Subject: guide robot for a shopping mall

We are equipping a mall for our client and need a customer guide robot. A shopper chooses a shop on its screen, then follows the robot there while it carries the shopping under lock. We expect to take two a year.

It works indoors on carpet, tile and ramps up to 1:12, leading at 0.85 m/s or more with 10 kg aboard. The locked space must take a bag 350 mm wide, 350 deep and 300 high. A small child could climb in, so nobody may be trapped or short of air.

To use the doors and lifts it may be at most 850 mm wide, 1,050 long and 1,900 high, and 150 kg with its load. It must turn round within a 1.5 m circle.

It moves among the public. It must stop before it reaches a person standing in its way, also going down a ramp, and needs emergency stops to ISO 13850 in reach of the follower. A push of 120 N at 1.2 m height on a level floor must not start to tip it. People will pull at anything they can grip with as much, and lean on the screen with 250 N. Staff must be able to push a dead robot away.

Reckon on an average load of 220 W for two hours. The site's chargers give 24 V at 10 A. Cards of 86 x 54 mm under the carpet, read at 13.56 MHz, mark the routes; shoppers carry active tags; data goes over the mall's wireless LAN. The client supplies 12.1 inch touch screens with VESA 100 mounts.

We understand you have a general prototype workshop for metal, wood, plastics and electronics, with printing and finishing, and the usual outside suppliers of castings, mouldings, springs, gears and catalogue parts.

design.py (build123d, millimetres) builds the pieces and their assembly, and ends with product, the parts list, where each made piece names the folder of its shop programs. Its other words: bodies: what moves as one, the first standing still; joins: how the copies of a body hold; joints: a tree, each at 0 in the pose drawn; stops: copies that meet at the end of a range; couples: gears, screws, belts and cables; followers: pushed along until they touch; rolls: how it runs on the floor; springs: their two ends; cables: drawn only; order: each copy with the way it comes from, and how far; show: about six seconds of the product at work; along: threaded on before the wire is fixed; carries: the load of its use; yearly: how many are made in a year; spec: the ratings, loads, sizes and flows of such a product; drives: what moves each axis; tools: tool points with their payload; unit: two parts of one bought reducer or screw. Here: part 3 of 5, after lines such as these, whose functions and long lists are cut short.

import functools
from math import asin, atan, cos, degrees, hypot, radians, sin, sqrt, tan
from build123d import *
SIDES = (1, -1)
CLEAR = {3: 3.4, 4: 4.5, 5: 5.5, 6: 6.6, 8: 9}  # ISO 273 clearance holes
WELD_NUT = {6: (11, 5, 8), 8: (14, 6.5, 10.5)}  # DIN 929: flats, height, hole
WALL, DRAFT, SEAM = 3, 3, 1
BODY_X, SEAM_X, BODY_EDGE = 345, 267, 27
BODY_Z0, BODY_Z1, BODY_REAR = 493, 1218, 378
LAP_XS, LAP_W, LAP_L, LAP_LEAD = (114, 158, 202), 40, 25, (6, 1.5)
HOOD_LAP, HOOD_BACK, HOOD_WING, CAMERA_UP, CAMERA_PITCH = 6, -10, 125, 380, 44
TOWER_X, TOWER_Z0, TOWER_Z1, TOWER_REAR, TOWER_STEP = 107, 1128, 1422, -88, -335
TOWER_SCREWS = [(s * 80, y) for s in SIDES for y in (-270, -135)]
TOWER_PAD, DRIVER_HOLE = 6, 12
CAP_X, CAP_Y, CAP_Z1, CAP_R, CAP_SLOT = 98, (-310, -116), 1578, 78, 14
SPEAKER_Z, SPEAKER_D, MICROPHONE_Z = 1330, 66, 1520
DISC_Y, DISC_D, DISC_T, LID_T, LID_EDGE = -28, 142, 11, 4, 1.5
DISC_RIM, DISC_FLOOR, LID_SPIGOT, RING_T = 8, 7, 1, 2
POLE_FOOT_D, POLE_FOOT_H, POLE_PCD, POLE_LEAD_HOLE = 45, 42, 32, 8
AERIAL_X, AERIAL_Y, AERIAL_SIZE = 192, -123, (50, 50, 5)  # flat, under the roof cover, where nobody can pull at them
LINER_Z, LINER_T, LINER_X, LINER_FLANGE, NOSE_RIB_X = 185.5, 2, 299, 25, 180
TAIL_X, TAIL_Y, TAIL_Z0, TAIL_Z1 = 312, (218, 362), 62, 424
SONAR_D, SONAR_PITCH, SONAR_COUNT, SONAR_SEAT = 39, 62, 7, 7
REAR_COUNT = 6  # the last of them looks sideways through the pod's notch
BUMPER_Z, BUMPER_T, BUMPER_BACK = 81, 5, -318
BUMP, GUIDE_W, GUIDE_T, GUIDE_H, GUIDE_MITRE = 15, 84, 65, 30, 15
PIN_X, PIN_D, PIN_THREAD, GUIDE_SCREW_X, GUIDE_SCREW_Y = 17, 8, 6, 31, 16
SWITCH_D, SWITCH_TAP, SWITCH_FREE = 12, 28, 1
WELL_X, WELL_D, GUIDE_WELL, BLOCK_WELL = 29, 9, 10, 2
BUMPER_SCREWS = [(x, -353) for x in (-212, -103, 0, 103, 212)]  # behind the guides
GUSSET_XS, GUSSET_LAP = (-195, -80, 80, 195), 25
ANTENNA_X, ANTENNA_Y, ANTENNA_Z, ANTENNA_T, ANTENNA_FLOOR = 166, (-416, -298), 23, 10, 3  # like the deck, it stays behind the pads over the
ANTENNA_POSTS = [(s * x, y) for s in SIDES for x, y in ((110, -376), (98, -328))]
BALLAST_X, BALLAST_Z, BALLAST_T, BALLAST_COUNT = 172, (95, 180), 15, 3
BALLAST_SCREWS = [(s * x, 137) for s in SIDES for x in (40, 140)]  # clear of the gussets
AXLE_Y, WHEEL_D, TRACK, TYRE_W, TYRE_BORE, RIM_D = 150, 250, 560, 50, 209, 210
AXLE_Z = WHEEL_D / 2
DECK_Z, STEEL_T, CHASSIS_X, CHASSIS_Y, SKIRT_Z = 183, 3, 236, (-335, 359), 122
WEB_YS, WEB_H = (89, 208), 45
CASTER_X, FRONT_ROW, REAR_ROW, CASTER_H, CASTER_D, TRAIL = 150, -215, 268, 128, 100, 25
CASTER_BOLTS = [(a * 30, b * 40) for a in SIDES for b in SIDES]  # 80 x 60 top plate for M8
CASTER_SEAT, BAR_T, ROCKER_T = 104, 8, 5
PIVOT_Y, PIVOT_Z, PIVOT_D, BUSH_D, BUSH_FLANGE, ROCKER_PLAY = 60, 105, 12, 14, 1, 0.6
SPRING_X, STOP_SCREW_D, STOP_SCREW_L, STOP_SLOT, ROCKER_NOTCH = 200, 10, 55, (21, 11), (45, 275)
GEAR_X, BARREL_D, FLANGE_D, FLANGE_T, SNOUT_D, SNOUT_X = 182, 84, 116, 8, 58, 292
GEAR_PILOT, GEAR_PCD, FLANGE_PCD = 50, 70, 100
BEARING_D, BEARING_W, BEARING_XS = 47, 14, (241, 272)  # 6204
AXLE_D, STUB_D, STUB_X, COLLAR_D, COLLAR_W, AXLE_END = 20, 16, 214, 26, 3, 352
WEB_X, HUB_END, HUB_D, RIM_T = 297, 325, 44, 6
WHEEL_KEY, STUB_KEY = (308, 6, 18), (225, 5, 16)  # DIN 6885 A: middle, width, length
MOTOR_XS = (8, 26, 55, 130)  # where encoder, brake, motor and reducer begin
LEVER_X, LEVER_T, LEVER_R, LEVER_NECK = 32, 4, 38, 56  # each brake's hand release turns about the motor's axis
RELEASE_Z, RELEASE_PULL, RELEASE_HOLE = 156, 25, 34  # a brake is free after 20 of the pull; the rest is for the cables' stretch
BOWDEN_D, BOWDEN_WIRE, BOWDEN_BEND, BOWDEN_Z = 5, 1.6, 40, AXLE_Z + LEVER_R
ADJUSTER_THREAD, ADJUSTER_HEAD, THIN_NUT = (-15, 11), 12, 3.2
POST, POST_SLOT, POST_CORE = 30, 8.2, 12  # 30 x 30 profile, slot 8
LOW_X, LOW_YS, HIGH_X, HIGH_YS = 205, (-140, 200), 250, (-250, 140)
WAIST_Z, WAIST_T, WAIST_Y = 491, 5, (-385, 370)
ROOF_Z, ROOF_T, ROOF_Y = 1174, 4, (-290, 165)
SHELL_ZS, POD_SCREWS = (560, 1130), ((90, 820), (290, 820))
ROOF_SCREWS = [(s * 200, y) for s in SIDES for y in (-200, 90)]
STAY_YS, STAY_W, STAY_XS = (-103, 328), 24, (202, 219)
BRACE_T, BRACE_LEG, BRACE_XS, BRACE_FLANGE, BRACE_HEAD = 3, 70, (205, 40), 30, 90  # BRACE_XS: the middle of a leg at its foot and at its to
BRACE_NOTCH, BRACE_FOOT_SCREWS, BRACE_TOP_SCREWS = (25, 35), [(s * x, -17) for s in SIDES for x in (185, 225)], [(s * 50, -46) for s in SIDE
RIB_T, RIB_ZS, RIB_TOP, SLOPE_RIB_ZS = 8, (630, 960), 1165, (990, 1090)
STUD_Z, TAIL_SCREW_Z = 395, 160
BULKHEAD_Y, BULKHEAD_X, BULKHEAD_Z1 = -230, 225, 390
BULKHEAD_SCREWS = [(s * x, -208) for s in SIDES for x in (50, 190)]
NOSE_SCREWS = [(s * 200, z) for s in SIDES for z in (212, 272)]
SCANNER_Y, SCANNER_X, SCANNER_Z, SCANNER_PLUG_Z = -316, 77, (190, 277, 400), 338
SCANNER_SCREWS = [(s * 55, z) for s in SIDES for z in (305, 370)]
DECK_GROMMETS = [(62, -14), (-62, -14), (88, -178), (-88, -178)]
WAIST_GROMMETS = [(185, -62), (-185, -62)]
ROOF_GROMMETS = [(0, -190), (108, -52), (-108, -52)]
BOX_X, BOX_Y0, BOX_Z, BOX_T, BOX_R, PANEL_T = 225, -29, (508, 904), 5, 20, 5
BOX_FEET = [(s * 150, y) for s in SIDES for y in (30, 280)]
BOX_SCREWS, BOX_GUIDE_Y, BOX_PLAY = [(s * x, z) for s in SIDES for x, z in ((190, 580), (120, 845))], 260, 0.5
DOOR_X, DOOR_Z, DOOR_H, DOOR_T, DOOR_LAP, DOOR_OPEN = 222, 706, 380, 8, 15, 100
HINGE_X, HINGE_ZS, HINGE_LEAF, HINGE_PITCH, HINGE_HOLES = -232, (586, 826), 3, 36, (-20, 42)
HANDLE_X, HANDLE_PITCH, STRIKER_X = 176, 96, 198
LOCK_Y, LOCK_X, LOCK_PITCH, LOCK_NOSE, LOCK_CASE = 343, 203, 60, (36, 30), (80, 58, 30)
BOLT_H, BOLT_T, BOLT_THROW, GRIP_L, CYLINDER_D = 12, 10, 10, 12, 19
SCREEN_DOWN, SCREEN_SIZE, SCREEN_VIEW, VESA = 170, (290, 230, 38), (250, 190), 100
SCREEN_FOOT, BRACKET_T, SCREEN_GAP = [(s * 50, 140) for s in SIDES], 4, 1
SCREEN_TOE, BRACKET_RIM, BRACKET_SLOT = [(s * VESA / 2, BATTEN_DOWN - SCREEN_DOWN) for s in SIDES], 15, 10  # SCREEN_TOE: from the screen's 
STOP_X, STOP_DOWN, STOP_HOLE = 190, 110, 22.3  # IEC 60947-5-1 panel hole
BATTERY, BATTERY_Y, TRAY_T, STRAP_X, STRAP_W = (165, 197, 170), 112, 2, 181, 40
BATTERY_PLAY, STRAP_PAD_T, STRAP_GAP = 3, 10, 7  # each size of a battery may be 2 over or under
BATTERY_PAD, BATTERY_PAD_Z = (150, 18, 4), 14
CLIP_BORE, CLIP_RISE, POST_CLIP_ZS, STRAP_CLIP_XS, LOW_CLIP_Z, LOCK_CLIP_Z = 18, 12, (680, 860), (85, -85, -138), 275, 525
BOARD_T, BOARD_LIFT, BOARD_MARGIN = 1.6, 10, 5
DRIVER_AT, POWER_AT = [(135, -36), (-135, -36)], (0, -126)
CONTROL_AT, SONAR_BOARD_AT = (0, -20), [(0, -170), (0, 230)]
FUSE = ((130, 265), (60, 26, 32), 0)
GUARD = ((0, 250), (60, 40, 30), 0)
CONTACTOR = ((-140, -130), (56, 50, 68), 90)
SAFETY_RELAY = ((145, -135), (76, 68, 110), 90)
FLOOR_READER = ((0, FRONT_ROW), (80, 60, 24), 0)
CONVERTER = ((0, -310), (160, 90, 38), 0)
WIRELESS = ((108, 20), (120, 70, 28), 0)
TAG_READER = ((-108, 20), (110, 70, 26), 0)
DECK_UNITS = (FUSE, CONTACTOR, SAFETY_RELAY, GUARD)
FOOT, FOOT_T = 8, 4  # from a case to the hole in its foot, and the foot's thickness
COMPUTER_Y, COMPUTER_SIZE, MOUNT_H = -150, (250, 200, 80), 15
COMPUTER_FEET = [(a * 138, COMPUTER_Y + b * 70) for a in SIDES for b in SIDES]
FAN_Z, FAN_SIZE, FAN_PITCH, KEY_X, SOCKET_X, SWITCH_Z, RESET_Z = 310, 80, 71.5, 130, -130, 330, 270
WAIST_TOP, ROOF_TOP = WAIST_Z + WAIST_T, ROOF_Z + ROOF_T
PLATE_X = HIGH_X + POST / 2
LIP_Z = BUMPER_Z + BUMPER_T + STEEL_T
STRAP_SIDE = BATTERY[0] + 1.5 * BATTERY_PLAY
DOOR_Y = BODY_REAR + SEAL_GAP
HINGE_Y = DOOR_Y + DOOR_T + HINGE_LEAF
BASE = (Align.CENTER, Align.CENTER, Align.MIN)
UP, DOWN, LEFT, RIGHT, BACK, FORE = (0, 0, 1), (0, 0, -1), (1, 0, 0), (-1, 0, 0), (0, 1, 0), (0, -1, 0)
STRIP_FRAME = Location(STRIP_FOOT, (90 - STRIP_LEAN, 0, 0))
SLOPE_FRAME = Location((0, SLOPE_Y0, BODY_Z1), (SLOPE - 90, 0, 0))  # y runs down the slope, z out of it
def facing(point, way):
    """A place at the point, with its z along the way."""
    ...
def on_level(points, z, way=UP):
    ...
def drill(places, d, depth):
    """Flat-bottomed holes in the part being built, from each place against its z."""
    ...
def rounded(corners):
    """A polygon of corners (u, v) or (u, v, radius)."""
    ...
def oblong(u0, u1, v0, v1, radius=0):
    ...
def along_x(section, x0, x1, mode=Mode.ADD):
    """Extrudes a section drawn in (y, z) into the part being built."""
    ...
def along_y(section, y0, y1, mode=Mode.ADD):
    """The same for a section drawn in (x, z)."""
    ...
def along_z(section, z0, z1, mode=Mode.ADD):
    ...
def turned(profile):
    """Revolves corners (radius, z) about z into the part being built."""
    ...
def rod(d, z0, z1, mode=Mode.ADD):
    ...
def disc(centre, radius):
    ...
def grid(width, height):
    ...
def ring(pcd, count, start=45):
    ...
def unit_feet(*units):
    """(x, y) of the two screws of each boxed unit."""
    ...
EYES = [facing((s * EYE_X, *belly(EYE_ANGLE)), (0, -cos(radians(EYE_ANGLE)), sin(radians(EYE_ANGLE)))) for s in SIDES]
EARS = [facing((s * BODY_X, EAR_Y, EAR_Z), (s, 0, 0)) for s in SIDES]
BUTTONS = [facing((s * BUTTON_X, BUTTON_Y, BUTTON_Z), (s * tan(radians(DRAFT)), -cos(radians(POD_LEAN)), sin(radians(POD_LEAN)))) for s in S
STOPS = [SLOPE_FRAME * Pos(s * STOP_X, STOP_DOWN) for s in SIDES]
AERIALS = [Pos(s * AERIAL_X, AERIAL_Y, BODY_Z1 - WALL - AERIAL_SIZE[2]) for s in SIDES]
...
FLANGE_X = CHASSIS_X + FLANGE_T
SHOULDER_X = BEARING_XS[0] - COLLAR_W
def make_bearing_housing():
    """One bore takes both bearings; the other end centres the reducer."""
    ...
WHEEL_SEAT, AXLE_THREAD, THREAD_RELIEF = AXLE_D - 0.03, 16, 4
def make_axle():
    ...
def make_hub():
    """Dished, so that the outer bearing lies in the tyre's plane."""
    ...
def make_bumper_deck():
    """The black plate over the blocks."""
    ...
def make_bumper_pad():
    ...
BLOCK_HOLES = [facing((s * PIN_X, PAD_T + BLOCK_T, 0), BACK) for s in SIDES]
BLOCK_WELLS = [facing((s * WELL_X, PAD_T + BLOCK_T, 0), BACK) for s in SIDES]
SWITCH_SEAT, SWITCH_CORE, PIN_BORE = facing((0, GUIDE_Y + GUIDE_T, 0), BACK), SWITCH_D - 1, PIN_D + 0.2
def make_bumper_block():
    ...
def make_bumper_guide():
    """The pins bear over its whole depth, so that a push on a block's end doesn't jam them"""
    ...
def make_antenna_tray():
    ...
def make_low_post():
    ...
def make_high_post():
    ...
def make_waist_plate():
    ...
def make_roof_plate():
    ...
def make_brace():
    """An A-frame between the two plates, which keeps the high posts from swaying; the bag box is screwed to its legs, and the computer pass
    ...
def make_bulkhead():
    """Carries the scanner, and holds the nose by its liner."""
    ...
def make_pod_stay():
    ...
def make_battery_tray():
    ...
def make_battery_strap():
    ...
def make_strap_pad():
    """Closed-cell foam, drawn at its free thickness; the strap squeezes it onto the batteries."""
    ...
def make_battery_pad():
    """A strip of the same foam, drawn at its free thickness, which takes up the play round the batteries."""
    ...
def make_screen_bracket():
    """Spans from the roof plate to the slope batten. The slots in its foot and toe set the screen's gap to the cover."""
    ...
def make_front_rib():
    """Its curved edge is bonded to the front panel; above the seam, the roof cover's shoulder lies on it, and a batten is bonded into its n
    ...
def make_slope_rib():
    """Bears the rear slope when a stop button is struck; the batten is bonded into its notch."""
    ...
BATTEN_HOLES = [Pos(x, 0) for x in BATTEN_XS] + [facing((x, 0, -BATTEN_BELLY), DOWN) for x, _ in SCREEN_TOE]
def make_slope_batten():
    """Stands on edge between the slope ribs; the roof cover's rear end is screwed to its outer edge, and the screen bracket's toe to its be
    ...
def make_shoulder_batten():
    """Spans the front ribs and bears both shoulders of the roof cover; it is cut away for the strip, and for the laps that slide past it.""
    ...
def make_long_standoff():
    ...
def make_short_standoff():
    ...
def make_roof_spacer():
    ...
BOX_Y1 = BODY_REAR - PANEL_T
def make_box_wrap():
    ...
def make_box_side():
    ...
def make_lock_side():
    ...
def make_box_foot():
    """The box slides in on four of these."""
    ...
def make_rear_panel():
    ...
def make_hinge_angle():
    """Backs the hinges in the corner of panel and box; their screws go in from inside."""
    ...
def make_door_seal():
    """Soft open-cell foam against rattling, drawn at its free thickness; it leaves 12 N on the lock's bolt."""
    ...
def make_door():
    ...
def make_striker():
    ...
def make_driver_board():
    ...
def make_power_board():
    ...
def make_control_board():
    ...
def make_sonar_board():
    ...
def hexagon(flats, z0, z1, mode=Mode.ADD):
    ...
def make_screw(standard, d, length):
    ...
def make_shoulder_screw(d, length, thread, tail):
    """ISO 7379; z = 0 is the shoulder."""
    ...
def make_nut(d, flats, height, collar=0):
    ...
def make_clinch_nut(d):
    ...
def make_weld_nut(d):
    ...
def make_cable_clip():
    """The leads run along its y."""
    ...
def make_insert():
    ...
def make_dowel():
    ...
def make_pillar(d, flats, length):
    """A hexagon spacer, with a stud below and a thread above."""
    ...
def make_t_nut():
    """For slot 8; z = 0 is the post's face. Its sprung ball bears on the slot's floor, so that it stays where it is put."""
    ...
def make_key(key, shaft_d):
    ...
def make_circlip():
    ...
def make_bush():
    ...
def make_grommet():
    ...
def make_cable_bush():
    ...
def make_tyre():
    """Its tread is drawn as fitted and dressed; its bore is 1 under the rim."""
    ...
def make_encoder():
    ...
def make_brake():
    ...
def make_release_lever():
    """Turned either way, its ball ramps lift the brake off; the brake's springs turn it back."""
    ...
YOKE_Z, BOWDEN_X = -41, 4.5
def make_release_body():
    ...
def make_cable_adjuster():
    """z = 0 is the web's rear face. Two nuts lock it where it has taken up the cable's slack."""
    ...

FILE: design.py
def make_release_knob():
    with BuildPart() as knob:
        turned([(0, YOKE_Z), (8.4, YOKE_Z), (8.4, YOKE_Z + 4), (4, YOKE_Z + 4), (4, 18), (15, 18, 2), (15, 28, 4), (0, 28)])
    return knob.part


def make_motor():
    with BuildPart() as motor:
        rod(76, *MOTOR_XS[2:])
        rod(10.05, *MOTOR_XS[2:], Mode.SUBTRACT)
        rod(53, MOTOR_XS[2] + 7, MOTOR_XS[3] - 7, Mode.SUBTRACT)
    return motor.part


def make_rotor():
    """Shaft, brake disc, armature and sun gear."""
    with BuildPart() as rotor:
        rod(10, MOTOR_XS[0] + 5, MOTOR_XS[3] + 1)
        rod(54, MOTOR_XS[2] - 9.9, MOTOR_XS[2] - 5.9)
        rod(52, MOTOR_XS[2] + 8, MOTOR_XS[3] - 8)
        rod(14, MOTOR_XS[3] + 1, MOTOR_XS[3] + 12)
    return rotor.part


GEAR_TAP, OUTPUT_END = 16, STUB_X - 4


def make_reducer():
    with BuildPart() as reducer:
        rod(80, MOTOR_XS[3], GEAR_X)
        rod(GEAR_PILOT - 0.04, GEAR_X, GEAR_X + 3)
        rod(58, MOTOR_XS[3], GEAR_X - 12, Mode.SUBTRACT)
        rod(STUB_D + 0.05, MOTOR_XS[3], GEAR_X + 3, Mode.SUBTRACT)
        drill(on_level(ring(GEAR_PCD, 4, 0), GEAR_X), 5, GEAR_TAP)
    return reducer.part


def make_reducer_output():
    """Planet carrier and keyed shaft."""
    with BuildPart() as output:
        rod(57, MOTOR_XS[3] + 2, GEAR_X - 12.1)
        rod(15, MOTOR_XS[3], MOTOR_XS[3] + 13, Mode.SUBTRACT)
        rod(STUB_D, GEAR_X - 13, OUTPUT_END)
        add(make_key((OUTPUT_END - 11, *STUB_KEY[1:]), STUB_D))
    return output.part


def make_coupling():
    z0, z1 = GEAR_X + 4, SHOULDER_X - 2
    with BuildPart() as coupling:
        rod(40, z0, z1)
        along_z(disc((0, 0), 21) - disc((0, 0), 18.5), OUTPUT_END - 3, STUB_X + 3, Mode.SUBTRACT)
        rod(STUB_D, z0, z1, Mode.SUBTRACT)
        along_z(oblong(0, STUB_D / 2 + 2.3, -STUB_KEY[1] / 2, STUB_KEY[1] / 2), z0, z1, Mode.SUBTRACT)
    return coupling.part


CASTER_AXLE = facing((0, TRAIL, CASTER_D / 2 - CASTER_H), LEFT)


def make_caster_plate():
    with BuildPart() as plate:
        along_z(oblong(-41, 41, -51, 51, 10), -3, 0)
        rod(56, -10, -3)
        rod(20, -19.05, -10)
        rod(30, -22, -19.05)
        drill(on_level(CASTER_BOLTS, 0), CLEAR[8], 3)
    return plate.part


def make_caster_fork():
    z = CASTER_D / 2 - CASTER_H
    with BuildPart() as fork:
        add(Pos(0, 0, -19) * tube(62, 20.1, 9))
        for x in (-19, 16):
            along_x(rounded([(-24, -18), (24, -18), (TRAIL + 16, z - 12, 9), (TRAIL - 8, z - 12, 9)]), x, x + 3)
        along_x(disc((TRAIL, z), 5), -21, 21)
    return fork.part


def make_caster_wheel():
    r = CASTER_D / 2
    with BuildPart() as wheel:
        turned([(5.03, -15.8), (12, -15.8), (12, -13), (r, -13, 7), (r, 13, 7), (12, 13), (12, 15.8), (5.03, 15.8)])
    return wheel.part


PLUNGER_L = GUIDE_T + BUMP  # from the guide's back to the block


def make_bumper_switch():
    with BuildPart() as switch:
        rod(SWITCH_D, 3 - SWITCH_TAP, 18)
        rod(SWITCH_CORE - 1, 3 - GUIDE_T, 0)
        hexagon(17, 0, 4)
        rod(5.1, 3 - GUIDE_T, BUMP - 13, Mode.SUBTRACT)
        rod(8.2, -20, BUMP - 17, Mode.SUBTRACT)
    return switch.part


def make_plunger():
    with BuildPart() as plunger:
        rod(5, SWITCH_FREE - PLUNGER_L, -20)
        rod(8, -20, -17)
        rod(5, -17, -14)
    return plunger.part


def make_sonar():
    """z = 0 is the face of its flange."""
    with BuildPart() as sonar:
        turned([(0, -14), (17, -14), (17, -2), (SONAR_D / 2 + 2, -2), (SONAR_D / 2 + 2, 0), (SONAR_D / 2, 0), (SONAR_D / 2, SONAR_SEAT - 2, 1), (0, SONAR_SEAT - 2)])
    return sonar.part


def make_scanner():
    """Hangs head down."""
    with BuildPart() as scanner:
        along_z(disc((0, SCANNER_Y), SCANNER_X), SCANNER_Z[1], SCANNER_Z[1] + 11)
        fillet(scanner.edges().filter_by(GeomType.CIRCLE), 4)
        along_z(disc((0, SCANNER_Y), 65), *SCANNER_Z[1:])
        along_z(oblong(-SCANNER_X, SCANNER_X, SCANNER_Y, BULKHEAD_Y, 6), SCANNER_Z[1] + 10, SCANNER_Z[2])
        drill([facing((x, BULKHEAD_Y, z), BACK) for x, z in SCANNER_SCREWS], 5, 10)
    return scanner.part


def make_scanner_window():
    low, high = SCANNER_Z[:2]
    with BuildPart() as window:
        # End cap, cone and neck
        outline = [(0, low), (75, low), (75, low + 6, 2), (62, low + 6), (43, high - 26), (45, high - 26), (45, high), (0, high)]
        revolve(Plane.XZ.offset(-SCANNER_Y) * rounded(outline), Axis((0, SCANNER_Y, 0), UP))
        along_z(oblong(4 - SCANNER_X, SCANNER_X - 4, SCANNER_Y + 40, BULKHEAD_Y - 3, 6), low, high)
    return window.part


TERMINALS = [(s * 55, BATTERY[1] / 2 - 22) for s in SIDES]  # toward the tail cover


def make_battery():
    with BuildPart() as battery:
        along_z(oblong(-BATTERY[0] / 2, BATTERY[0] / 2, -BATTERY[1] / 2, BATTERY[1] / 2, 6), 0, BATTERY[2])
        fillet(battery.edges().filter_by(Plane.XY), 3)
        with Locations(*on_level(TERMINALS, BATTERY[2])):
            Cylinder(8, 8, align=BASE)
    return battery.part

def make_unit(unit):
    """A boxed unit on two feet."""
    length, width, height = unit[1]
    with BuildPart() as case:
        along_z(oblong(-length / 2, length / 2, -width / 2, width / 2, 4), 0, height)
        along_z(oblong(-length / 2 - 2 * FOOT, length / 2 + 2 * FOOT, -10, 10, 4), 0, FOOT_T)
        drill(on_level([(s * (length / 2 + FOOT), 0) for s in SIDES], FOOT_T), CLEAR[4], FOOT_T)
    return case.part


def make_computer():
    length, width, height = COMPUTER_SIZE
    feet = [(x, y - COMPUTER_Y) for x, y in COMPUTER_FEET]
    with BuildPart() as computer:
        along_z(oblong(-length / 2, length / 2, -width / 2, width / 2, 5), 0, height - 12)
        along_z(oblong(-feet[0][0] - 9, feet[0][0] + 9, -feet[0][1] - 12, feet[0][1] + 12, 5), 0, 2)
        with Locations((0, 0, height - 12)), GridLocations(16, 0, 15, 1):
            Box(4, width - 20, 12, align=BASE)
        drill(on_level(feet, 2), CLEAR[4], 2)
    return computer.part


def make_rubber_mount():
    with BuildPart() as mount:
        rod(15, 0, MOUNT_H)
        rod(4, -6, 0)
        rod(4, MOUNT_H - 7, MOUNT_H, Mode.SUBTRACT)
    return mount.part


def make_slab(length, width, height):
    with BuildPart() as slab:
        along_z(oblong(-length / 2, length / 2, -width / 2, width / 2, 5), 0, height)
    return slab.part


def make_screen():
    with BuildPart() as screen:
        add(make_slab(*SCREEN_SIZE))
        drill(on_level(grid(VESA, VESA), 0, DOWN), 4, 10)
    return screen.part


def make_camera():
    """z = 0 is its front plate."""
    with BuildPart() as camera:
        along_z(oblong(-28, 28, -28, 28, 4), -70, 0)
        rod(30, 0, 55)
        drill([Pos(s * CAMERA_PITCH / 2, 0) for s in SIDES], 3, 8)
    return camera.part


def make_can(d, height, back_d):
    """A round part whose face, at z = 0, is bonded to a wall."""
    with BuildPart() as can:
        turned([(0, 0), (0, -height), (back_d / 2, -height), (back_d / 2, -0.55 * height), (d / 2, -0.15 * height), (d / 2, 0)])
    return can.part


def make_panel_part(head):
    """A 22 mm panel part; head: its outline above the panel."""
    with BuildPart() as part:
        turned([(0, -45), (11, -45), (11, 0), *head])
    return part.part


def make_stop_button():
    return make_panel_part([(15, 0), (15, 10), (10, 10), (10, 16), (20, 16), (20, 28, 7), (0, 28)])


def make_key_switch():
    return make_panel_part([(15, 0), (15, 8, 2), (0, 8)])


def make_reset_button():
    return make_panel_part([(15, 0), (15, 8, 1), (12, 8), (12, 6), (0, 6)])


def make_charge_socket():
    return make_panel_part([(15, 0), (15, 4), (9, 4), (9, -12), (0, -12)])


def make_fan():
    with BuildPart() as fan:
        along_z(oblong(-FAN_SIZE / 2, FAN_SIZE / 2, -FAN_SIZE / 2, FAN_SIZE / 2, 4), -25, 0)
        rod(FAN_SIZE - 4, -25, 0, Mode.SUBTRACT)
        rod(32, -25, -3)
        with Locations((0, 0, -25)):
            Box(FAN_SIZE - 2, 4, 3, align=BASE)
            Box(4, FAN_SIZE - 2, 3, align=BASE)
        drill(on_level(grid(FAN_PITCH, FAN_PITCH), 0), CLEAR[4], 25)
    return fan.part


HINGE_H, HINGE_PAD, HINGE_TAP = HINGE_PITCH + 18, 11, 9
# Blind threads in the hinge's back: no screw can be reached from outside
HINGE_TAPS = [[facing((u, y, s * HINGE_PITCH / 2), FORE) for s in SIDES] for u, y in zip(HINGE_HOLES, (BODY_REAR - HINGE_Y, -HINGE_LEAF))]


def make_hinge_base():
    """About its pin; the lug stops the leaf when the door is open."""
    panel, out = BODY_REAR - HINGE_Y, Vector(cos(radians(DOOR_OPEN)), sin(radians(DOOR_OPEN)))
    with BuildPart() as base:
        along_z(oblong(HINGE_HOLES[0] - 9, 0, panel, panel + HINGE_PAD), -HINGE_H / 2, HINGE_H / 2)
        along_z(rounded([(-13, panel + 1), (0, panel + 1), (0, 0), tuple(out * 13)[:2], (-13, 8)]), -HINGE_H / 2, HINGE_H / 2)
        rod(12, -HINGE_H / 2, HINGE_H / 2)
        rod(12.6, -12.1, 12.1, Mode.SUBTRACT)
        rod(5, -HINGE_H / 2, HINGE_H / 2)
        drill(HINGE_TAPS[0], 4, HINGE_TAP)
    return base.part


def make_hinge_leaf():
    with BuildPart() as leaf:
        rod(12, -12, 12)
        along_z(oblong(0, 8, -HINGE_LEAF, 0), -12, 12)
        along_z(oblong(7, HINGE_HOLES[1] + 10, -HINGE_LEAF, 0), -HINGE_H / 2, HINGE_H / 2)
        along_z(oblong(HINGE_HOLES[1] - 10, HINGE_HOLES[1] + 10, -HINGE_LEAF, HINGE_PAD - HINGE_LEAF), -HINGE_H / 2, HINGE_H / 2)
        rod(5, -12, 12, Mode.SUBTRACT)
        drill(HINGE_TAPS[1], 4, HINGE_TAP)
    return leaf.part


def make_handle():
    half = HANDLE_PITCH / 2
    with BuildPart() as handle:
        with BuildLine(Plane.XZ):
            FilletPolyline((-half, 0), (-half, 30), (half, 30), (half, 0), radius=12)
        with BuildSketch(Plane.XY), Locations((-half, 0)):
            Circle(5)
        sweep()
        drill([Pos(s * half, 0) * Rot(180, 0, 0) for s in SIDES], 4, 10)
    return handle.part


LOCK_T, BOLT_TAIL, GRIP_Z, GRIP_STEM = BOX_X + BOX_T - LOCK_X, 16, 5, 5
LOCK_TAPS = [facing((s * LOCK_PITCH / 2, 0, LOCK_T), DOWN) for s in SIDES]


def make_lock():
    """z = 0 is the face that the bolt comes out of; x is upright, y forward. Its nose stands in the box, its case outside, and a key draws the bolt without power."""
    (high, long, thick), (nose_h, nose_l) = LOCK_CASE, LOCK_NOSE
    face = LOCK_Y - BODY_REAR - 2
    with BuildPart() as lock:
        along_z(oblong(-nose_h / 2, nose_h / 2, -nose_l / 2, nose_l / 2, 3), 0, LOCK_T)
        along_z(oblong(-high / 2, high / 2, -long / 2, long / 2, 3), LOCK_T, LOCK_T + thick)
        along_y(disc((0, CYLINDER_X - LOCK_X), CYLINDER_D / 2), face, 0)
        along_y(oblong(-4, 4, CYLINDER_X - LOCK_X - 1, CYLINDER_X - LOCK_X + 1), face, face + 20, Mode.SUBTRACT)  # keyway
        along_z(oblong(-BOLT_H / 2 - 0.1, BOLT_H / 2 + 0.1, -BOLT_T / 2 - 0.1, BOLT_T / 2 + 0.1), 0, BOLT_TAIL + BOLT_THROW, Mode.SUBTRACT)
        along_y(oblong(-GRIP_STEM, GRIP_STEM, GRIP_Z - GRIP_STEM / 2, GRIP_Z + GRIP_STEM / 2 + BOLT_THROW), 0, nose_l / 2, Mode.SUBTRACT)
        drill(LOCK_TAPS, 4, 9)
    return lock.part


def make_lock_bolt():
    """The striker rides over its bevel when the door is pushed shut; its luminous grip frees anyone who is shut in."""
    half, tip, front = BOLT_T / 2, -BOLT_THROW - 1, LOCK_NOSE[1] / 2 + 0.5
    with BuildPart() as bolt:
        along_x(rounded([(half, tip), (half, BOLT_TAIL), (-half, BOLT_TAIL), (-half, tip + BOLT_T - 1), (half - 1, tip)]), -BOLT_H / 2, BOLT_H / 2)
        along_y(oblong(1 - GRIP_STEM, GRIP_STEM - 1, GRIP_Z - GRIP_STEM / 2, GRIP_Z + GRIP_STEM / 2), 0, front)
        along_y(oblong(-16, 16, GRIP_Z - 5, GRIP_Z + 3, 3), front, front + GRIP_L)
    return bolt.part


# ======== Where the copies stand ========


def within(frames, *offsets):
    return [frame * offset for frame in frames for offset in offsets]


def up_by(frames, z):
    return within(frames, Pos(0, 0, z))


def under(frames, depth):
    """The places that far behind, facing the other way."""
    return within(frames, Pos(0, 0, -depth) * Rot(180, 0, 0))


def unit_place(unit, z, flip=0):
    return Pos(*unit[0], z) * Rot(0, 0, unit[2]) * Rot(flip, 0, 0)


CASTERS = [Pos(x, y, CASTER_H) for x, y in CASTER_AT]
ROCKER_SPRINGS = [Pos(s * SPRING_X, REAR_ROW, CASTER_H + ROCKER_T) for s in SIDES]
BUSHES = [facing((s * EAR_X, PIVOT_Y, PIVOT_Z), (s, 0, 0)) for s in SIDES]
BEARINGS = within(DRIVES, *[Pos(0, 0, x) for x in BEARING_XS])
PINS = within(BLOCKS, *BLOCK_HOLES)
BUMPER_SPRINGS = up_by(within(BLOCKS, *BLOCK_WELLS), -BLOCK_WELL)
SWITCHES = within(BLOCKS, SWITCH_SEAT)
SONAR_ROWS = [within([band], *BAND_SEATS[:count]) for band, count in zip(BANDS, (SONAR_COUNT, SONAR_COUNT, REAR_COUNT, REAR_COUNT))]
SONARS = [seat for row in SONAR_ROWS for seat in row]
GROMMETS = on_level(DECK_GROMMETS, DECK_Z) + on_level(WAIST_GROMMETS, WAIST_TOP) + on_level(ROOF_GROMMETS, ROOF_TOP)
CABLE_BUSHES = [facing((0, y + STEEL_T, BOWDEN_Z), BACK) for y in WEB_YS] + on_level([(0, DISC_Y)], ROOF_Z, DOWN)
ADJUSTERS = [facing((s * LEVER_X, WEB_YS[1] + STEEL_T, BOWDEN_Z), BACK) for s in SIDES]
PILLARS = on_level(DECK_POSTS, DECK_Z) + on_level(WAIST_POSTS, WAIST_Z, DOWN)
ANTENNA_PILLARS = on_level(ANTENNA_POSTS, BUMPER_Z, DOWN)
ANTENNA_DROP = BUMPER_Z - ANTENNA_Z - ANTENNA_FLOOR
BATTERIES = [Pos(s * (BATTERY[0] + BATTERY_PLAY) / 2, BATTERY_Y, DECK_Z + TRAY_T) for s in SIDES]
# On the tray's lips, on the strap's legs, and on edge between the batteries
BATTERY_PADS = [Plane((battery.position.X, BATTERY_Y + s * (BATTERY[1] / 2 + BATTERY_PLAY), DECK_Z + BATTERY_PAD_Z), LEFT, (0, -s, 0)).location
                for battery in BATTERIES for s in SIDES]
BATTERY_PADS += [Plane((s * STRAP_SIDE, BATTERY_Y, DECK_Z + TRAY_T + BATTERY[2] / 2), UP, (-s, 0, 0)).location for s in SIDES]
BATTERY_PADS += [Plane((-BATTERY_PAD[2] / 2, BATTERY_Y, DECK_Z + TRAY_T + BATTERY_PAD[1] / 2), BACK, LEFT).location]
STAYS = [Pos(0, y, DECK_Z) * Rot(0, 0, 90 - 90 * s) for s in SIDES for y in STAY_YS]
STUDS = [facing((s * LOW_X, LOW_YS[1] + POST / 2, STUD_Z), BACK) for s in SIDES]
LONG_STANDOFFS = [facing((s * PLATE_X, y, z), (-s, 0, 0)) for s in SIDES for y in HIGH_YS for z in SHELL_ZS]
POD_STANDOFFS = [facing((s * BODY_X, y, z), (-s, 0, 0)) for s in SIDES for y, z in POD_SCREWS]
ROOF_SPACERS = on_level(ROOF_SCREWS, ROOF_TOP, DOWN)
RIB_XS = (HIGH_X - POST / 2 - RIB_T, POST / 2 - HIGH_X)
T_NUTS = [Plane(origin=(s * (HIGH_X - POST / 2), y, z), x_dir=BACK, z_dir=(-s, 0, 0)).location
          for y, zs in zip(HIGH_YS, (RIB_ZS, SLOPE_RIB_ZS)) for s in SIDES for z in zs]
BAND_TOPS = on_level(BAND_SCREWS, WAIST_Z)
BOX_SEATS = [facing((x, BOX_Y0, z), BACK) for x, z in BOX_SCREWS]
HINGES = [Pos(HINGE_X, HINGE_Y, z) for z in HINGE_ZS]
HINGE_SEATS = [[facing((x, y, z), FORE) for x, z in points] for points, y in zip(HINGE_POINTS, (BOX_Y1 - STEEL_T, DOOR_Y))]
LOCK = Plane(origin=(LOCK_X, LOCK_Y, DOOR_Z), x_dir=UP, z_dir=LEFT).location
HANDLE = Plane(origin=(HANDLE_X, DOOR_Y + DOOR_T, DOOR_Z), x_dir=UP, z_dir=BACK).location
CAMERA = STRIP_FRAME * Pos(0, CAMERA_UP, HOOD_BACK - 2 * WALL)
HOOD_INSERTS = within([STRIP_FRAME], *HOOD_SEATS)
SEAM_LAPS = [SEAM_LINE * Pos(s * x, 0) for x in LAP_XS for s in SIDES]
PRODUCT_READER = SLOPE_FRAME * Pos(STOP_X, STOP_DOWN + 125, -WALL - 16)
POST_GRIP = (POST + POST_CORE) / 2  # a cross screw's head bears on the post's core
STRAP_TOP = DECK_Z + 2 * TRAY_T + BATTERY[2] + STRAP_GAP
CLIPS = [*[Pos(x, BATTERY_Y, STRAP_TOP) for x in STRAP_CLIP_XS], Pos(LOW_X + POST / 2, LOW_YS[1], LOW_CLIP_Z) * Rot(0, 90, 0),
         *[Pos(s * HIGH_X, HIGH_YS[0] + POST / 2, z) * Rot(-90, 0, 0) for s in SIDES for z in POST_CLIP_ZS],
         Pos(PLATE_X, HIGH_YS[1], LOCK_CLIP_Z) * Rot(0, 90, 0)]
# Self-clinching nuts on the far side of thin sheet: thread, then host and places
CLINCHED = {
    4: {"Chassis-1": on_level(unit_feet(*DECK_UNITS), DECK_Z - STEEL_T, DOWN) + under(TAIL_SCREWS[:2], WALL + STEEL_T),
        "Roof plate-1": on_level(TOWER_SCREWS, ROOF_Z, DOWN)},
    5: {"Chassis-1": on_level(BULKHEAD_SCREWS + STRAP_SCREWS, DECK_Z - STEEL_T, DOWN) + on_level(BUMPER_SCREWS, LIP_Z)
        + [facing((x, CHASSIS_Y[0] + STEEL_T, z), BACK) for x, z in BALLAST_SCREWS],
        "Bulkhead-1": [facing((x, BULKHEAD_Y + STEEL_T, z), BACK) for x, z in NOSE_SCREWS],
        "Roof plate-1": on_level(SCREEN_FOOT + POLE_SCREWS + ROOF_SCREWS, ROOF_Z, DOWN),
        "Brace-1": under(BOX_SEATS + on_level(BRACE_TOP_SCREWS, ROOF_Z), BRACE_T),
        **{f"Pod stay-{n}": [stay * Pos(x, 0, STEEL_T) for x in STAY_XS] for n, stay in enumerate(STAYS, 1)}},
}
CLINCH_HOSTS = {d: [host for host, places in hosts.items() for _ in places] for d, hosts in CLINCHED.items()}

# Screws by their job: standard, thread, length, places. Those that clamp only metal get a medium thread lock, which would crack ABS.
SCREWS = {
    "Caster screw, thread lock": ("ISO7380", 8, 12, on_level(CASTER_SCREWS[:8], CASTER_H - 3, DOWN)),
    "Rocker screw, thread lock": ("ISO7380", 8, 16, on_level(CASTER_SCREWS[8:], CASTER_H - 3, DOWN)),
    "Shaft screw": ("ISO7380", 6, 16, [facing((s * CHASSIS_X, PIVOT_Y, PIVOT_Z), (s, 0, 0)) for s in SIDES]),
    "Reducer screw": ("ISO4762", 5, 75, within(DRIVES, *on_level(ring(GEAR_PCD, 4, 0), FLANGE_X))),
    "Flange screw": ("ISO4762", 6, 16, within(DRIVES, *on_level(ring(FLANGE_PCD, 4), FLANGE_X))),
    "Post screw": ("ISO4762", 8, 20, on_level(LOW_POSTS, DECK_Z - STEEL_T, DOWN) + on_level(HIGH_POSTS, WAIST_Z, DOWN)
                   + on_level(LOW_POSTS, WAIST_TOP) + on_level(HIGH_POSTS, ROOF_TOP)),
    "Bulkhead screw": ("ISO4762", 5, 10, on_level(BULKHEAD_SCREWS, DECK_Z + STEEL_T)),
    "Scanner screw": ("ISO4762", 5, 10, [facing((x, BULKHEAD_Y + STEEL_T, z), BACK) for x, z in SCANNER_SCREWS]),
    "Strap screw": ("ISO4762", 5, 10, on_level(STRAP_SCREWS, DECK_Z + 2 * TRAY_T)),
    "Stay screw": ("ISO4762", 5, 10, on_level(STAY_SCREWS, DECK_Z - STEEL_T, DOWN)),
    "Bumper screw": ("ISO4762", 5, 12, on_level(BUMPER_SCREWS, BUMPER_Z, DOWN)),
    "Ballast screw": ("ISO4762", 5, 55, [facing((x, CHASSIS_Y[0] - BALLAST_COUNT * BALLAST_T, z), FORE) for x, z in BALLAST_SCREWS]),
    "Bracket screw": ("ISO4762", 5, 12, on_level(SCREEN_FOOT, ROOF_TOP + BRACKET_T)),
    "Nose screw": ("ISO7380", 5, 10, [facing((x, BULKHEAD_Y - LINER_T, z), FORE) for x, z in NOSE_SCREWS]),
    "Rib screw": ("ISO7380", 5, 16, up_by(T_NUTS, RIB_T)),
    "Box screw": ("ISO7380", 5, 12, up_by(BOX_SEATS, BOX_T)),
    "Brace screw": ("ISO4762", 5, 12, on_level(BRACE_FOOT_SCREWS, WAIST_TOP + BRACE_T) + on_level(BRACE_TOP_SCREWS, ROOF_TOP)),
    "Pole screw": ("ISO4762", 5, 50, on_level(POLE_SCREWS, ROOF_TOP + POLE_FOOT_H)),
    "Guide screw": ("ISO4762", 4, 35, on_level(GUIDE_SCREWS, BUMPER_Z - GUIDE_H, DOWN)),
    "Fan screw": ("ISO4762", 4, 35, FAN_SCREWS),
    "Cross screw": ("ISO4762", 4, 30, up_by(LONG_STANDOFFS, POST_GRIP) + under(STUDS, POST_GRIP)),
    "Unit screw": ("ISO7380", 4, 10, on_level(unit_feet(FLOOR_READER), CASTER_H - FOOT_T, DOWN) + on_level(unit_feet(*DECK_UNITS), DECK_Z + FOOT_T)
                   + on_level(unit_feet(CONVERTER), WAIST_TOP + FOOT_T) + on_level(unit_feet(WIRELESS, TAG_READER), ROOF_TOP + FOOT_T)),
    "Antenna screw": ("ISO7380", 4, 10, up_by(ANTENNA_PILLARS, ANTENNA_DROP + ANTENNA_FLOOR)),
    "Pod screw": ("ISO7380", 4, 10, up_by(POD_STANDOFFS, WALL)),
    "Cap screw": ("ISO7380", 4, 10, up_by(CAP_SEATS, WALL)),
    "Tail screw": ("ISO7380", 4, 10, TAIL_SCREWS),
    "Lock screw": ("ISO7380", 4, 12, LOCK_SCREWS),
    "Screen screw": ("ISO7380", 4, 10, under(within([SCREEN], *on_level(grid(VESA, VESA) + SCREEN_TOE, 0)), BRACKET_T)),
    "Computer screw": ("ISO7380", 4, 8, on_level(COMPUTER_FEET, WAIST_TOP + MOUNT_H + 2)),
    "Band screw": ("ISO7380", 4, 12, up_by(BAND_TOPS, WAIST_T)),
    "Roof screw": ("ISO7380", 5, 50, on_level(ROOF_SCREWS, BODY_Z1)),
    "Tower screw": ("ISO7380", 4, 16, on_level(TOWER_SCREWS, ROOF_TOP + TOWER_PAD)),
    "Hinge screw": ("ISO7380", 4, 16, HINGE_SEATS[0]),
    "Leaf screw": ("ISO7380", 4, 16, up_by(HINGE_SEATS[1], 0.8)),
    "Handle screw": ("ISO7380", 4, 16, [facing((x, DOOR_Y - TRAY_T, z), FORE) for x, z in HANDLE_POINTS]),
    "Batten screw": ("ISO7380", 4, 10, up_by(BATTEN_SEATS, WALL)),
    "Plate screw": ("ISO7380", 4, 10, up_by(HOOD_INSERTS, WALL)),
    "Board screw": ("ISO4762", 3, 6, up_by(PILLARS, BOARD_LIFT + BOARD_T)),
    "Camera screw": ("ISO4762", 3, 8, within([CAMERA], *[Pos(s * CAMERA_PITCH / 2, 0, WALL) for s in SIDES])),
}
# Other small parts that go in along their own axis
SMALL = {
    "Standoff insert": LONG_STANDOFFS + POD_STANDOFFS,
    "Band insert": BAND_TOPS,
    "Head insert": CAP_SEATS,
    "Hood insert": HOOD_INSERTS,
    "Batten insert": within([BATTEN], *BATTEN_HOLES),
    **{f"Clinch nut M{d}": [place for places in hosts.values() for place in places] for d, hosts in CLINCHED.items()},
    "Weld nut M6": [facing((s * INNER_X, AXLE_Y + u, AXLE_Z + v), (-s, 0, 0)) for s in SIDES for u, v in ring(FLANGE_PCD, 4)],
    "Weld nut M8": on_level(CASTER_SCREWS[8:], CASTER_H + ROCKER_T),
    "Stop nut": under(ROCKER_SPRINGS, ROCKER_T),
    "Adjuster nut": ADJUSTERS + under(ADJUSTERS, STEEL_T),
    "Cable clip": CLIPS,
    "Battery pad": BATTERY_PADS,
    "Leaf washer": HINGE_SEATS[1],
    "Dowel": on_level(DOWELS, WAIST_Z),
    "Fan nut": under(FAN_SCREWS, WALL + 25),
    "Panel nut": under([*STOPS, KEY_SWITCH, CHARGE_SOCKET, RESET_BUTTON], WALL) + under([RELEASE], STEEL_T),
    "Board pillar": PILLARS,
    "Antenna pillar": ANTENNA_PILLARS,
    "Grommet": GROMMETS,
    "Cable bush": CABLE_BUSHES,
    "Sonar": SONARS,
    "Rocker bush": BUSHES,
    "Bumper pin": PINS,
    "Eye dome": EYES,
    "Ear dome": EARS,
    "Pod dome": BUTTONS,
}


def copies(places, piece):
    return [place * piece for place in places]


def screws(name):
    return copies(SCREWS[name][3], make_screw(*SCREWS[name][:3]))


if __name__ == "__main__":
    insert = make_insert()
    assembly = Compound(children=[
        Location() * make_chassis(),  # Chassis-1
        Location() * make_caster_bar(),  # Caster bar-1
        *copies([Pos(0, y) for y in WEB_YS], make_cross_web()),  # Cross web
        *copies([Pos(x, 0) for x in GUSSET_XS], make_gusset()),  # Gusset
        *copies([Pos(0, CHASSIS_Y[0] - (k + 1) * BALLAST_T) for k in range(BALLAST_COUNT)], make_ballast_plate()),  # Ballast plate
        Location() * make_rocker(),  # Rocker-1
        facing((-INNER_X, PIVOT_Y, PIVOT_Z), LEFT) * make_rocker_shaft(),  # Rocker shaft-1
        *copies(BUSHES, make_bush()),  # Rocker bush
        *copies(ROCKER_SPRINGS, make_rocker_spring()),  # Rocker spring
        *copies(ROCKER_SPRINGS, make_stop_sleeve()),  # Stop sleeve
        *copies(ROCKER_SPRINGS, make_shoulder_screw(STOP_SCREW_D, STOP_SCREW_L, 8, 13)),  # Rocker stop screw
        *copies(CASTERS, make_caster_plate()),  # Caster plate
        *copies(CASTERS, make_caster_fork()),  # Caster fork
        *copies(within(CASTERS, CASTER_AXLE), make_caster_wheel()),  # Caster wheel
        *copies(DRIVES, make_bearing_housing()),  # Bearing housing
        *copies(BEARINGS, tube(BEARING_D, 28.7, BEARING_W, 0.3)),  # Bearing outer ring
        *copies(BEARINGS, tube(28.6, AXLE_D, BEARING_W)),  # Bearing inner ring
        *copies(up_by(DRIVES, BEARING_XS[0] + BEARING_W), make_inner_spacer()),  # Inner spacer
        *copies(up_by(DRIVES, BEARING_XS[0] + BEARING_W), make_outer_spacer()),  # Outer spacer
        *copies(up_by(DRIVES, CLIP_X), make_circlip()),  # Circlip
        *copies(up_by(DRIVES, CLIP_X), make_hub_spacer()),  # Hub spacer
        *copies(DRIVES, make_axle()),  # Axle
        *copies(DRIVES, make_key(STUB_KEY, STUB_D)),  # Coupling key
        *copies(DRIVES, make_key(WHEEL_KEY, AXLE_D)),  # Wheel key
        *copies(DRIVES, make_coupling()),  # Coupling
        *copies(DRIVES, make_reducer()),  # Reducer
        *copies(DRIVES, make_reducer_output()),  # Reducer output
        *copies(DRIVES, make_motor()),  # Motor stator
        *copies(DRIVES, make_rotor()),  # Motor rotor
        *copies(DRIVES, make_brake()),  # Brake
        *copies(DRIVES, make_release_lever()),  # Release lever
        RELEASE * make_release_body(),  # Release body-1
        RELEASE * make_release_knob(),  # Release knob-1
        *copies(ADJUSTERS, make_cable_adjuster()),  # Cable adjuster
        *copies(DRIVES, make_encoder()),  # Encoder
        *copies(DRIVES, make_hub()),  # Hub
        *copies(DRIVES, make_tyre()),  # Tyre
        *copies(up_by(DRIVES, HUB_END), tube(30, 17, 3)),  # Axle washer
        *copies(up_by(DRIVES, HUB_END + 3), make_nut(AXLE_THREAD, 24, 14.8, 4.8)),  # Axle nut
        Location() * make_bumper_deck(),  # Bumper deck-1
        *copies(BLOCKS, make_bumper_guide()),  # Bumper guide
        *copies(BLOCKS, make_bumper_block()),  # Bumper block
        *copies(BLOCKS, make_bumper_pad()),  # Bumper pad
        *copies(PINS, make_shoulder_screw(PIN_D, PLUNGER_L, PIN_THREAD, 11)),  # Bumper pin
        *copies(BUMPER_SPRINGS, make_bumper_spring()),  # Bumper spring
        *copies(SWITCHES, make_bumper_switch()),  # Bumper switch
        *copies(SWITCHES, make_plunger()),  # Switch plunger
        Location() * make_antenna_tray(),  # Antenna tray-1
        Pos(0, sum(ANTENNA_Y) / 2, ANTENNA_Z + ANTENNA_FLOOR) * make_slab(180, 105, 5),  # Floor antenna-1
        *copies(ANTENNA_PILLARS, make_pillar(4, 7, ANTENNA_DROP)),  # Antenna pillar
        unit_place(FLOOR_READER, CASTER_H, 180) * make_unit(FLOOR_READER),  # Floor tag reader-1
        *copies([Pos(x, y, DECK_Z) for x, y in LOW_POSTS], make_low_post()),  # Low post
        *copies([Pos(x, y, WAIST_TOP) for x, y in HIGH_POSTS], make_high_post()),  # High post
        Location() * make_waist_plate(),  # Waist plate-1
        Location() * make_roof_plate(),  # Roof plate-1
        Location() * make_brace(),  # Brace-1
        Location() * make_bulkhead(),  # Bulkhead-1
        Location() * make_scanner(),  # Laser scanner-1
        Location() * make_scanner_window(),  # Scanner window-1

        Pos(0, BATTERY_Y, DECK_Z) * make_battery_tray(),  # Battery tray-1
        *copies(BATTERIES, make_battery()),  # Battery
        Pos(0, BATTERY_Y, DECK_Z + TRAY_T) * make_battery_strap(),  # Battery strap-1
        Pos(0, BATTERY_Y, DECK_Z + TRAY_T + BATTERY[2] + STRAP_GAP) * make_strap_pad(),  # Strap pad-1
        *copies(BATTERY_PADS, make_battery_pad()),  # Battery pad
        unit_place(FUSE, DECK_Z) * make_unit(FUSE),  # Main fuse-1
        unit_place(CONTACTOR, DECK_Z) * make_unit(CONTACTOR),  # Contactor-1
        unit_place(SAFETY_RELAY, DECK_Z) * make_unit(SAFETY_RELAY),  # Safety relay-1
        unit_place(GUARD, DECK_Z) * make_unit(GUARD),  # Battery guard-1
        *copies(PILLARS, make_pillar(3, 5.5, BOARD_LIFT)),  # Board pillar
        *copies([Pos(x, y, DECK_Z + BOARD_LIFT) for x, y in DRIVER_AT], make_driver_board()),  # Motor driver board
        Pos(*POWER_AT, DECK_Z + BOARD_LIFT) * make_power_board(),  # Power board-1
        Pos(*CONTROL_AT, WAIST_Z - BOARD_LIFT) * Rot(0, 180, 0) * make_control_board(),  # Control board-1
        *copies([Pos(x, y, WAIST_Z - BOARD_LIFT) * Rot(0, 180, 0) for x, y in SONAR_BOARD_AT], make_sonar_board()),  # Sonar board
        *copies(GROMMETS, make_grommet()),  # Grommet
        *copies(CABLE_BUSHES, make_cable_bush()),  # Cable bush
        *copies(BANDS[:2], make_sonar_band()),  # Sonar band
        *copies(BANDS[2:], make_rear_sonar_band()),  # Rear sonar band
        *copies(SONARS, make_sonar()),  # Sonar
        *copies(on_level(COMPUTER_FEET, WAIST_TOP), make_rubber_mount()),  # Computer mount
        Pos(0, COMPUTER_Y, WAIST_TOP + MOUNT_H) * make_computer(),  # Computer-1
        unit_place(CONVERTER, WAIST_TOP) * make_unit(CONVERTER),  # Converter-1
        unit_place(WIRELESS, ROOF_TOP) * make_unit(WIRELESS),  # Wireless unit-1
        unit_place(TAG_READER, ROOF_TOP) * make_unit(TAG_READER),  # Customer tag reader-1
        Location() * make_screen_bracket(),  # Screen bracket-1
        SCREEN * make_screen(),  # Touch screen-1
        Location() * make_nose(),  # Nose-1
        Location() * make_slot_liner(),  # Slot liner-1
        *copies([Pos(s * NOSE_RIB_X, 0) for s in SIDES], make_nose_rib()),  # Nose rib
        Location() * make_left_shell(),  # Left shell-1
        Location() * make_right_shell(),  # Right shell-1
        *copies(LONG_STANDOFFS, make_long_standoff()),  # Long standoff
        *copies(POD_STANDOFFS, make_short_standoff()),  # Short standoff
        *copies(ROOF_SPACERS, make_roof_spacer()),  # Roof spacer
        *copies(EARS, make_ear_dome()),  # Ear dome
        Location() * make_left_blister(),  # Left blister-1
        Location() * make_right_blister(),  # Right blister-1
        Location() * make_left_pod(),  # Left pod-1
        Location() * make_right_pod(),  # Right pod-1
        *copies(STAYS, make_pod_stay()),  # Pod stay
        *copies(BUTTONS, make_pod_dome()),  # Pod dome
        Location() * make_front_panel(),  # Front panel-1
        *copies([Pos(x, 0) for x in RIB_XS], make_front_rib()),  # Front rib
        *copies([Pos(x, 0) for x in RIB_XS], make_slope_rib()),  # Slope rib
        BATTEN * make_slope_batten(),  # Slope batten-1
        SHOULDER * make_shoulder_batten(),  # Shoulder batten-1
        *copies(SEAM_LAPS, make_seam_lap()),  # Seam lap
        *copies(T_NUTS, make_t_nut()),  # T nut
        *copies(EYES, make_eye_dome()),  # Eye dome
        STRIP_FRAME * make_strip(),  # Strip-1
        STRIP_FRAME * make_window(),  # Window-1
        STRIP_FRAME * make_camera_hood(),  # Camera hood-1
        CAMERA * make_camera_plate(),  # Camera plate-1
        CAMERA * make_camera(),  # Camera-1
        Location() * make_roof_cover(),  # Roof cover-1
        *copies(STOPS, make_stop_button()),  # Emergency stop button
        PRODUCT_READER * make_slab(60, 90, 16),  # Product tag reader-1
        *copies(AERIALS, make_slab(*AERIAL_SIZE)),  # Flat aerial
        Location() * make_tower(),  # Tower-1
        STRIP_FRAME * make_strip_top(),  # Strip top-1
        Location() * make_head_cap(),  # Head cap-1
        facing((0, TOWER_REAR - WALL, SPEAKER_Z), BACK) * make_can(SPEAKER_D, 28, 36),  # Speaker-1
        facing((0, CAP_Y[1] - WALL, MICROPHONE_Z), BACK) * make_can(14, 10, 10),  # Microphone-1
        Pos(0, DISC_Y, POLE_Z) * make_pole(),  # Pole-1
        Pos(0, DISC_Y, ROOF_TOP) * make_pole_foot(),  # Pole foot-1
        Pos(0, DISC_Y, DISC_Z) * make_disc(),  # Disc-1
        Pos(0, DISC_Y, DISC_Z + DISC_FLOOR) * tube(116, 30, RING_T),  # Disc antenna-1
        Pos(0, DISC_Y, DISC_Z + DISC_T) * make_disc_lid(),  # Disc lid-1
        Location() * make_box_wrap(),  # Box wrap-1
        Location() * make_lock_side(),  # Lock side-1
        Pos(-2 * BOX_X - BOX_T, 0) * make_box_side(),  # Box side-1
        *copies(on_level(BOX_FEET, WAIST_TOP), make_box_foot()),  # Box foot
        Location() * make_rear_panel(),  # Rear panel-1
        Location() * make_hinge_angle(),  # Hinge angle-1
        Location() * make_door_seal(),  # Door seal-1
        Location() * make_door(),  # Door-1
        Location() * make_striker(),  # Striker-1
        HANDLE * make_handle(),  # Door handle-1
        *copies(HINGES, make_hinge_base()),  # Hinge base
        *copies(HINGES, make_hinge_leaf()),  # Hinge leaf
        LOCK * make_lock(),  # Solenoid lock-1
        LOCK * make_lock_bolt(),  # Lock bolt-1
        *copies(STUDS, make_tail_stud()),  # Tail stud
        Location() * make_tail_cover(),  # Tail cover-1
        Pos(0, TAIL_Y[1] - WALL, FAN_Z) * Rot(-90, 0, 0) * make_fan(),  # Fan-1
        KEY_SWITCH * make_key_switch(),  # Key switch-1
        CHARGE_SOCKET * make_charge_socket(),  # Charging socket-1
        RESET_BUTTON * make_reset_button(),  # Reset button-1
        *copies(SMALL["Standoff insert"], insert),  # Standoff insert
        *copies(SMALL["Band insert"], insert),  # Band insert
        *copies(SMALL["Head insert"], insert),  # Head insert
        *copies(SMALL["Hood insert"], insert),  # Hood insert
        *copies(SMALL["Batten insert"], insert),  # Batten insert
        *copies(SMALL["Clinch nut M4"], make_clinch_nut(4)),  # Clinch nut M4
        *copies(SMALL["Clinch nut M5"], make_clinch_nut(5)),  # Clinch nut M5
        *copies(SMALL["Weld nut M6"], make_weld_nut(6)),  # Weld nut M6
        *copies(SMALL["Weld nut M8"], make_weld_nut(8)),  # Weld nut M8
        *copies(SMALL["Stop nut"], make_nut(8, 13, 6.8)),  # Stop nut
        *copies(SMALL["Adjuster nut"], make_nut(6, 10, THIN_NUT)),  # Adjuster nut
        *copies(CLIPS, make_cable_clip()),  # Cable clip
        *copies(SMALL["Leaf washer"], tube(9, 4.3, 0.8)),  # Leaf washer
        *copies(SMALL["Dowel"], make_dowel()),  # Dowel
        *copies(SMALL["Fan nut"], make_nut(4, 7, 3.2, 1.8)),  # Fan nut
        *copies(SMALL["Panel nut"], make_nut(22, 27, 5)),  # Panel nut
        *screws("Caster screw, thread lock"),  # Caster screw, thread lock
        *screws("Rocker screw, thread lock"),  # Rocker screw, thread lock
        *screws("Shaft screw"),  # Shaft screw
        *screws("Reducer screw"),  # Reducer screw
        *screws("Flange screw"),  # Flange screw
        *screws("Post screw"),  # Post screw
        *screws("Bulkhead screw"),  # Bulkhead screw
        *screws("Scanner screw"),  # Scanner screw
        *screws("Strap screw"),  # Strap screw
        *screws("Stay screw"),  # Stay screw
        *screws("Bumper screw"),  # Bumper screw
        *screws("Ballast screw"),  # Ballast screw
        *screws("Bracket screw"),  # Bracket screw
        *screws("Nose screw"),  # Nose screw
        *screws("Rib screw"),  # Rib screw
        *screws("Box screw"),  # Box screw
        *screws("Brace screw"),  # Brace screw
        *screws("Pole screw"),  # Pole screw
        *screws("Guide screw"),  # Guide screw
        *screws("Fan screw"),  # Fan screw
        *screws("Cross screw"),  # Cross screw
        *screws("Unit screw"),  # Unit screw
        *screws("Antenna screw"),  # Antenna screw
        *screws("Pod screw"),  # Pod screw
        *screws("Cap screw"),  # Cap screw
        *screws("Tail screw"),  # Tail screw
        *screws("Lock screw"),  # Lock screw
        *screws("Screen screw"),  # Screen screw
        *screws("Computer screw"),  # Computer screw
        *screws("Band screw"),  # Band screw
        *screws("Roof screw"),  # Roof screw
        *screws("Tower screw"),  # Tower screw
        *screws("Hinge screw"),  # Hinge screw
        *screws("Leaf screw"),  # Leaf screw
        *screws("Handle screw"),  # Handle screw
        *screws("Batten screw"),  # Batten screw
        *screws("Plate screw"),  # Plate screw
        *screws("Board screw"),  # Board screw
        *screws("Camera screw"),  # Camera screw
    ])


# ======== The product ========


def named(name, *numbers):
    return [f"{name}-{n}" for n in numbers]


def upto(name, last, first=1):
    return named(name, *range(first, last + 1))


def made(material, finish, *names):
    return {name: {"folder": name.lower().replace(" ", "_"), "material": material, "finish": finish} for name in names}


def bought(what, finish, grams, *threads, material=None, **more):
    piece = {"bought": what, "finish": finish, "grams": grams, **more}
    return piece | ({"threads": list(threads)} if threads else {}) | ({"material": material} if material else {})


PITCH = {3: 0.5, 4: 0.7, 5: 0.8, 6: 1, 8: 1.25, 12: 1.75, 16: 2}


def thread(d, z0, z1, male=False, pitch=None, at=Location()):
    return {"male": male, "d": d, "pitch": pitch or PITCH[d], "from": list((at * Pos(0, 0, z0)).position), "to": list((at * Pos(0, 0, z1)).position)}


def put(what, way=None, travel=None, **more):
    step = {"put": [what] if isinstance(what, str) else what, **more}
    return step | ({"from": [round(v, 6) for v in way], "travel": travel} if way else {})


def aside(name, *steps):
    return {"group": name, "steps": list(steps)}


def drive_in(name, *numbers, travel=None, sense=1):
    """Steps that put these screws or small parts in along their own axes; all of them if no numbers are given."""
    places = SCREWS[name][3] if name in SCREWS else SMALL[name]
    ways = {}
    for n in numbers or range(1, len(places) + 1):
        ways.setdefault(tuple(round(sense * v, 6) + 0 for v in places[n - 1].z_axis.direction), []).append(f"{name}-{n}")
    return [put(names, way, travel or (SCREWS[name][2] + 10 if name in SCREWS else 20)) for way, names in ways.items()]


def span(first, count):
    return range(first, first + count)


WHITE, SKY, BLUE, BLACK = "#f1f1ea paint", "#6ea6d8 paint", "#1272c2 paint", "#17181a paint"
STEEL, STAINLESS, AXLE_STEEL, ACETAL = "mild steel S235", "stainless steel 304", "steel C45", "acetal (POM)"
ALLOY, SHEET_ALLOY, PROFILE_ALLOY = "aluminium 6061-T6", "aluminium 5052-H32", "aluminium 6063-T6"
GEARMOTOR = ("gearmotor: DC motor 24 V 150 W 3000 rpm, planetary reducer 40:1 with lip seal, spring brake 1 N m with hand release, "
             "encoder 500 ppr with two independent outputs")
CASTER = "swivel caster 100 mm, urethane wheel, ball races, thread guards, 100 kg"
SCANNER = "safety laser scanner 180 degrees, protective range 3 m, 24 V 20 W, RS-422, two switched outputs, two protective fields chosen by two antivalent inputs"
PLUNGER_SWITCH = "plunger switch M12x1, two normally closed contacts, 15 mm stroke, 24 V 1 A"
FRICTION_HINGE = "friction torque hinge 1.5 N m with stop at 100 degrees, screwed from behind"
SOLENOID = "solenoid slam lock 24 V 8 W, sprung, with door contact, key override and inside release"
PULL_KNOB = f"pull knob 22 mm with sockets for two Bowden sheaths, {RELEASE_PULL} mm stroke, with twist lock and normally closed contact"
SPEED_RELAY = ("configurable safety relay 24 V 5 W, two channels, with speed and direction monitor for two encoders: twelve inputs with test outputs, "
               "monitored reset input, three contacts, two antivalent outputs, 24 V status output")
PANEL_THREAD = thread(22, 0, -20, True, 1)

PIECES = {
    **made("ABS", WHITE, "Left shell", "Right shell", "Front panel", "Roof cover", "Rear panel", "Disc"),
    **made("ABS", SKY, "Nose", "Tail cover"),
    **made("ABS", BLUE, "Left pod", "Right pod", "Strip", "Door"),
    **made("PA12", WHITE, "Seam lap"),
    **made("PA12", SKY, "Tower", "Head cap"),
    **made("PA12", BLUE, "Strip top", "Eye dome", "Ear dome", "Pod dome", "Left blister", "Right blister"),
    **made("PA12", BLACK, "Sonar band", "Rear sonar band", "Camera hood"),
    **made("acrylic", "#14171c plastic", "Window"),
    **made("ABS", "black plastic", "Slot liner", "Nose rib", "Bumper block", "Camera plate", "Shoulder batten"),
    **made("ABS", "light grey plastic", "Box wrap", "Box side", "Lock side", "Box foot", "Front rib", "Slope rib", "Slope batten", "Long standoff",
           "Short standoff", "Roof spacer"),
    **made("ABS", "#8d8a7c plastic", "Antenna tray"),
    **made(ACETAL, "black plastic", "Bumper guide", "Stop sleeve"),
    **made("rubber EPDM", "black rubber", "Bumper pad"),
    **made("foam", "black foam", "Door seal", "Strap pad", "Battery pad"),
    **made(STEEL, "#26282b paint", "Chassis", "Caster bar", "Cross web", "Gusset", "Rocker", "Bulkhead", "Pod stay", "Battery tray", "Battery strap", "Hinge angle",
           "Ballast plate"),
    **made(STAINLESS, "stainless steel", "Striker", "Rocker shaft"),
    **made(AXLE_STEEL, "blackened steel", "Axle", "Inner spacer", "Outer spacer", "Hub spacer"),
    **made("spring steel", "steel", "Rocker spring", "Bumper spring"),
    **made(ALLOY, "aluminium", "Bearing housing", "Hub", "Roof plate", "Pole", "Pole foot", "Tail stud"),
    **made(ALLOY, BLACK, "Waist plate"),
    **made(ALLOY, "#2a2d31 paint", "Bumper deck"),
    **made("acrylic", "clear", "Disc lid"),
    **made(PROFILE_ALLOY, "aluminium", "Low post", "High post"),
    **made(SHEET_ALLOY, "aluminium", "Screen bracket", "Brace"),
    **made("FR4", "green plastic", "Motor driver board", "Power board", "Control board", "Sonar board"),
    **{name: {"bought": f"{standard} M{d}x{length}"} for name, (standard, d, length, _) in SCREWS.items()},
    **{name: {"bought": "INSERT M4x8"} for name in ("Standoff insert", "Band insert", "Head insert", "Hood insert", "Batten insert")},
    **{f"Clinch nut M{d}": {"bought": f"CLINCH M{d}"} for d in CLINCHED},
    **{f"Weld nut M{d}": bought(f"hexagon weld nut DIN 929 M{d}", "#26282b paint", d - 3, thread(d, -0.7, sizes[1]), material=STEEL) for d, sizes in WELD_NUT.items()},
    "Stop nut": {"bought": "ISO4032 M8"},
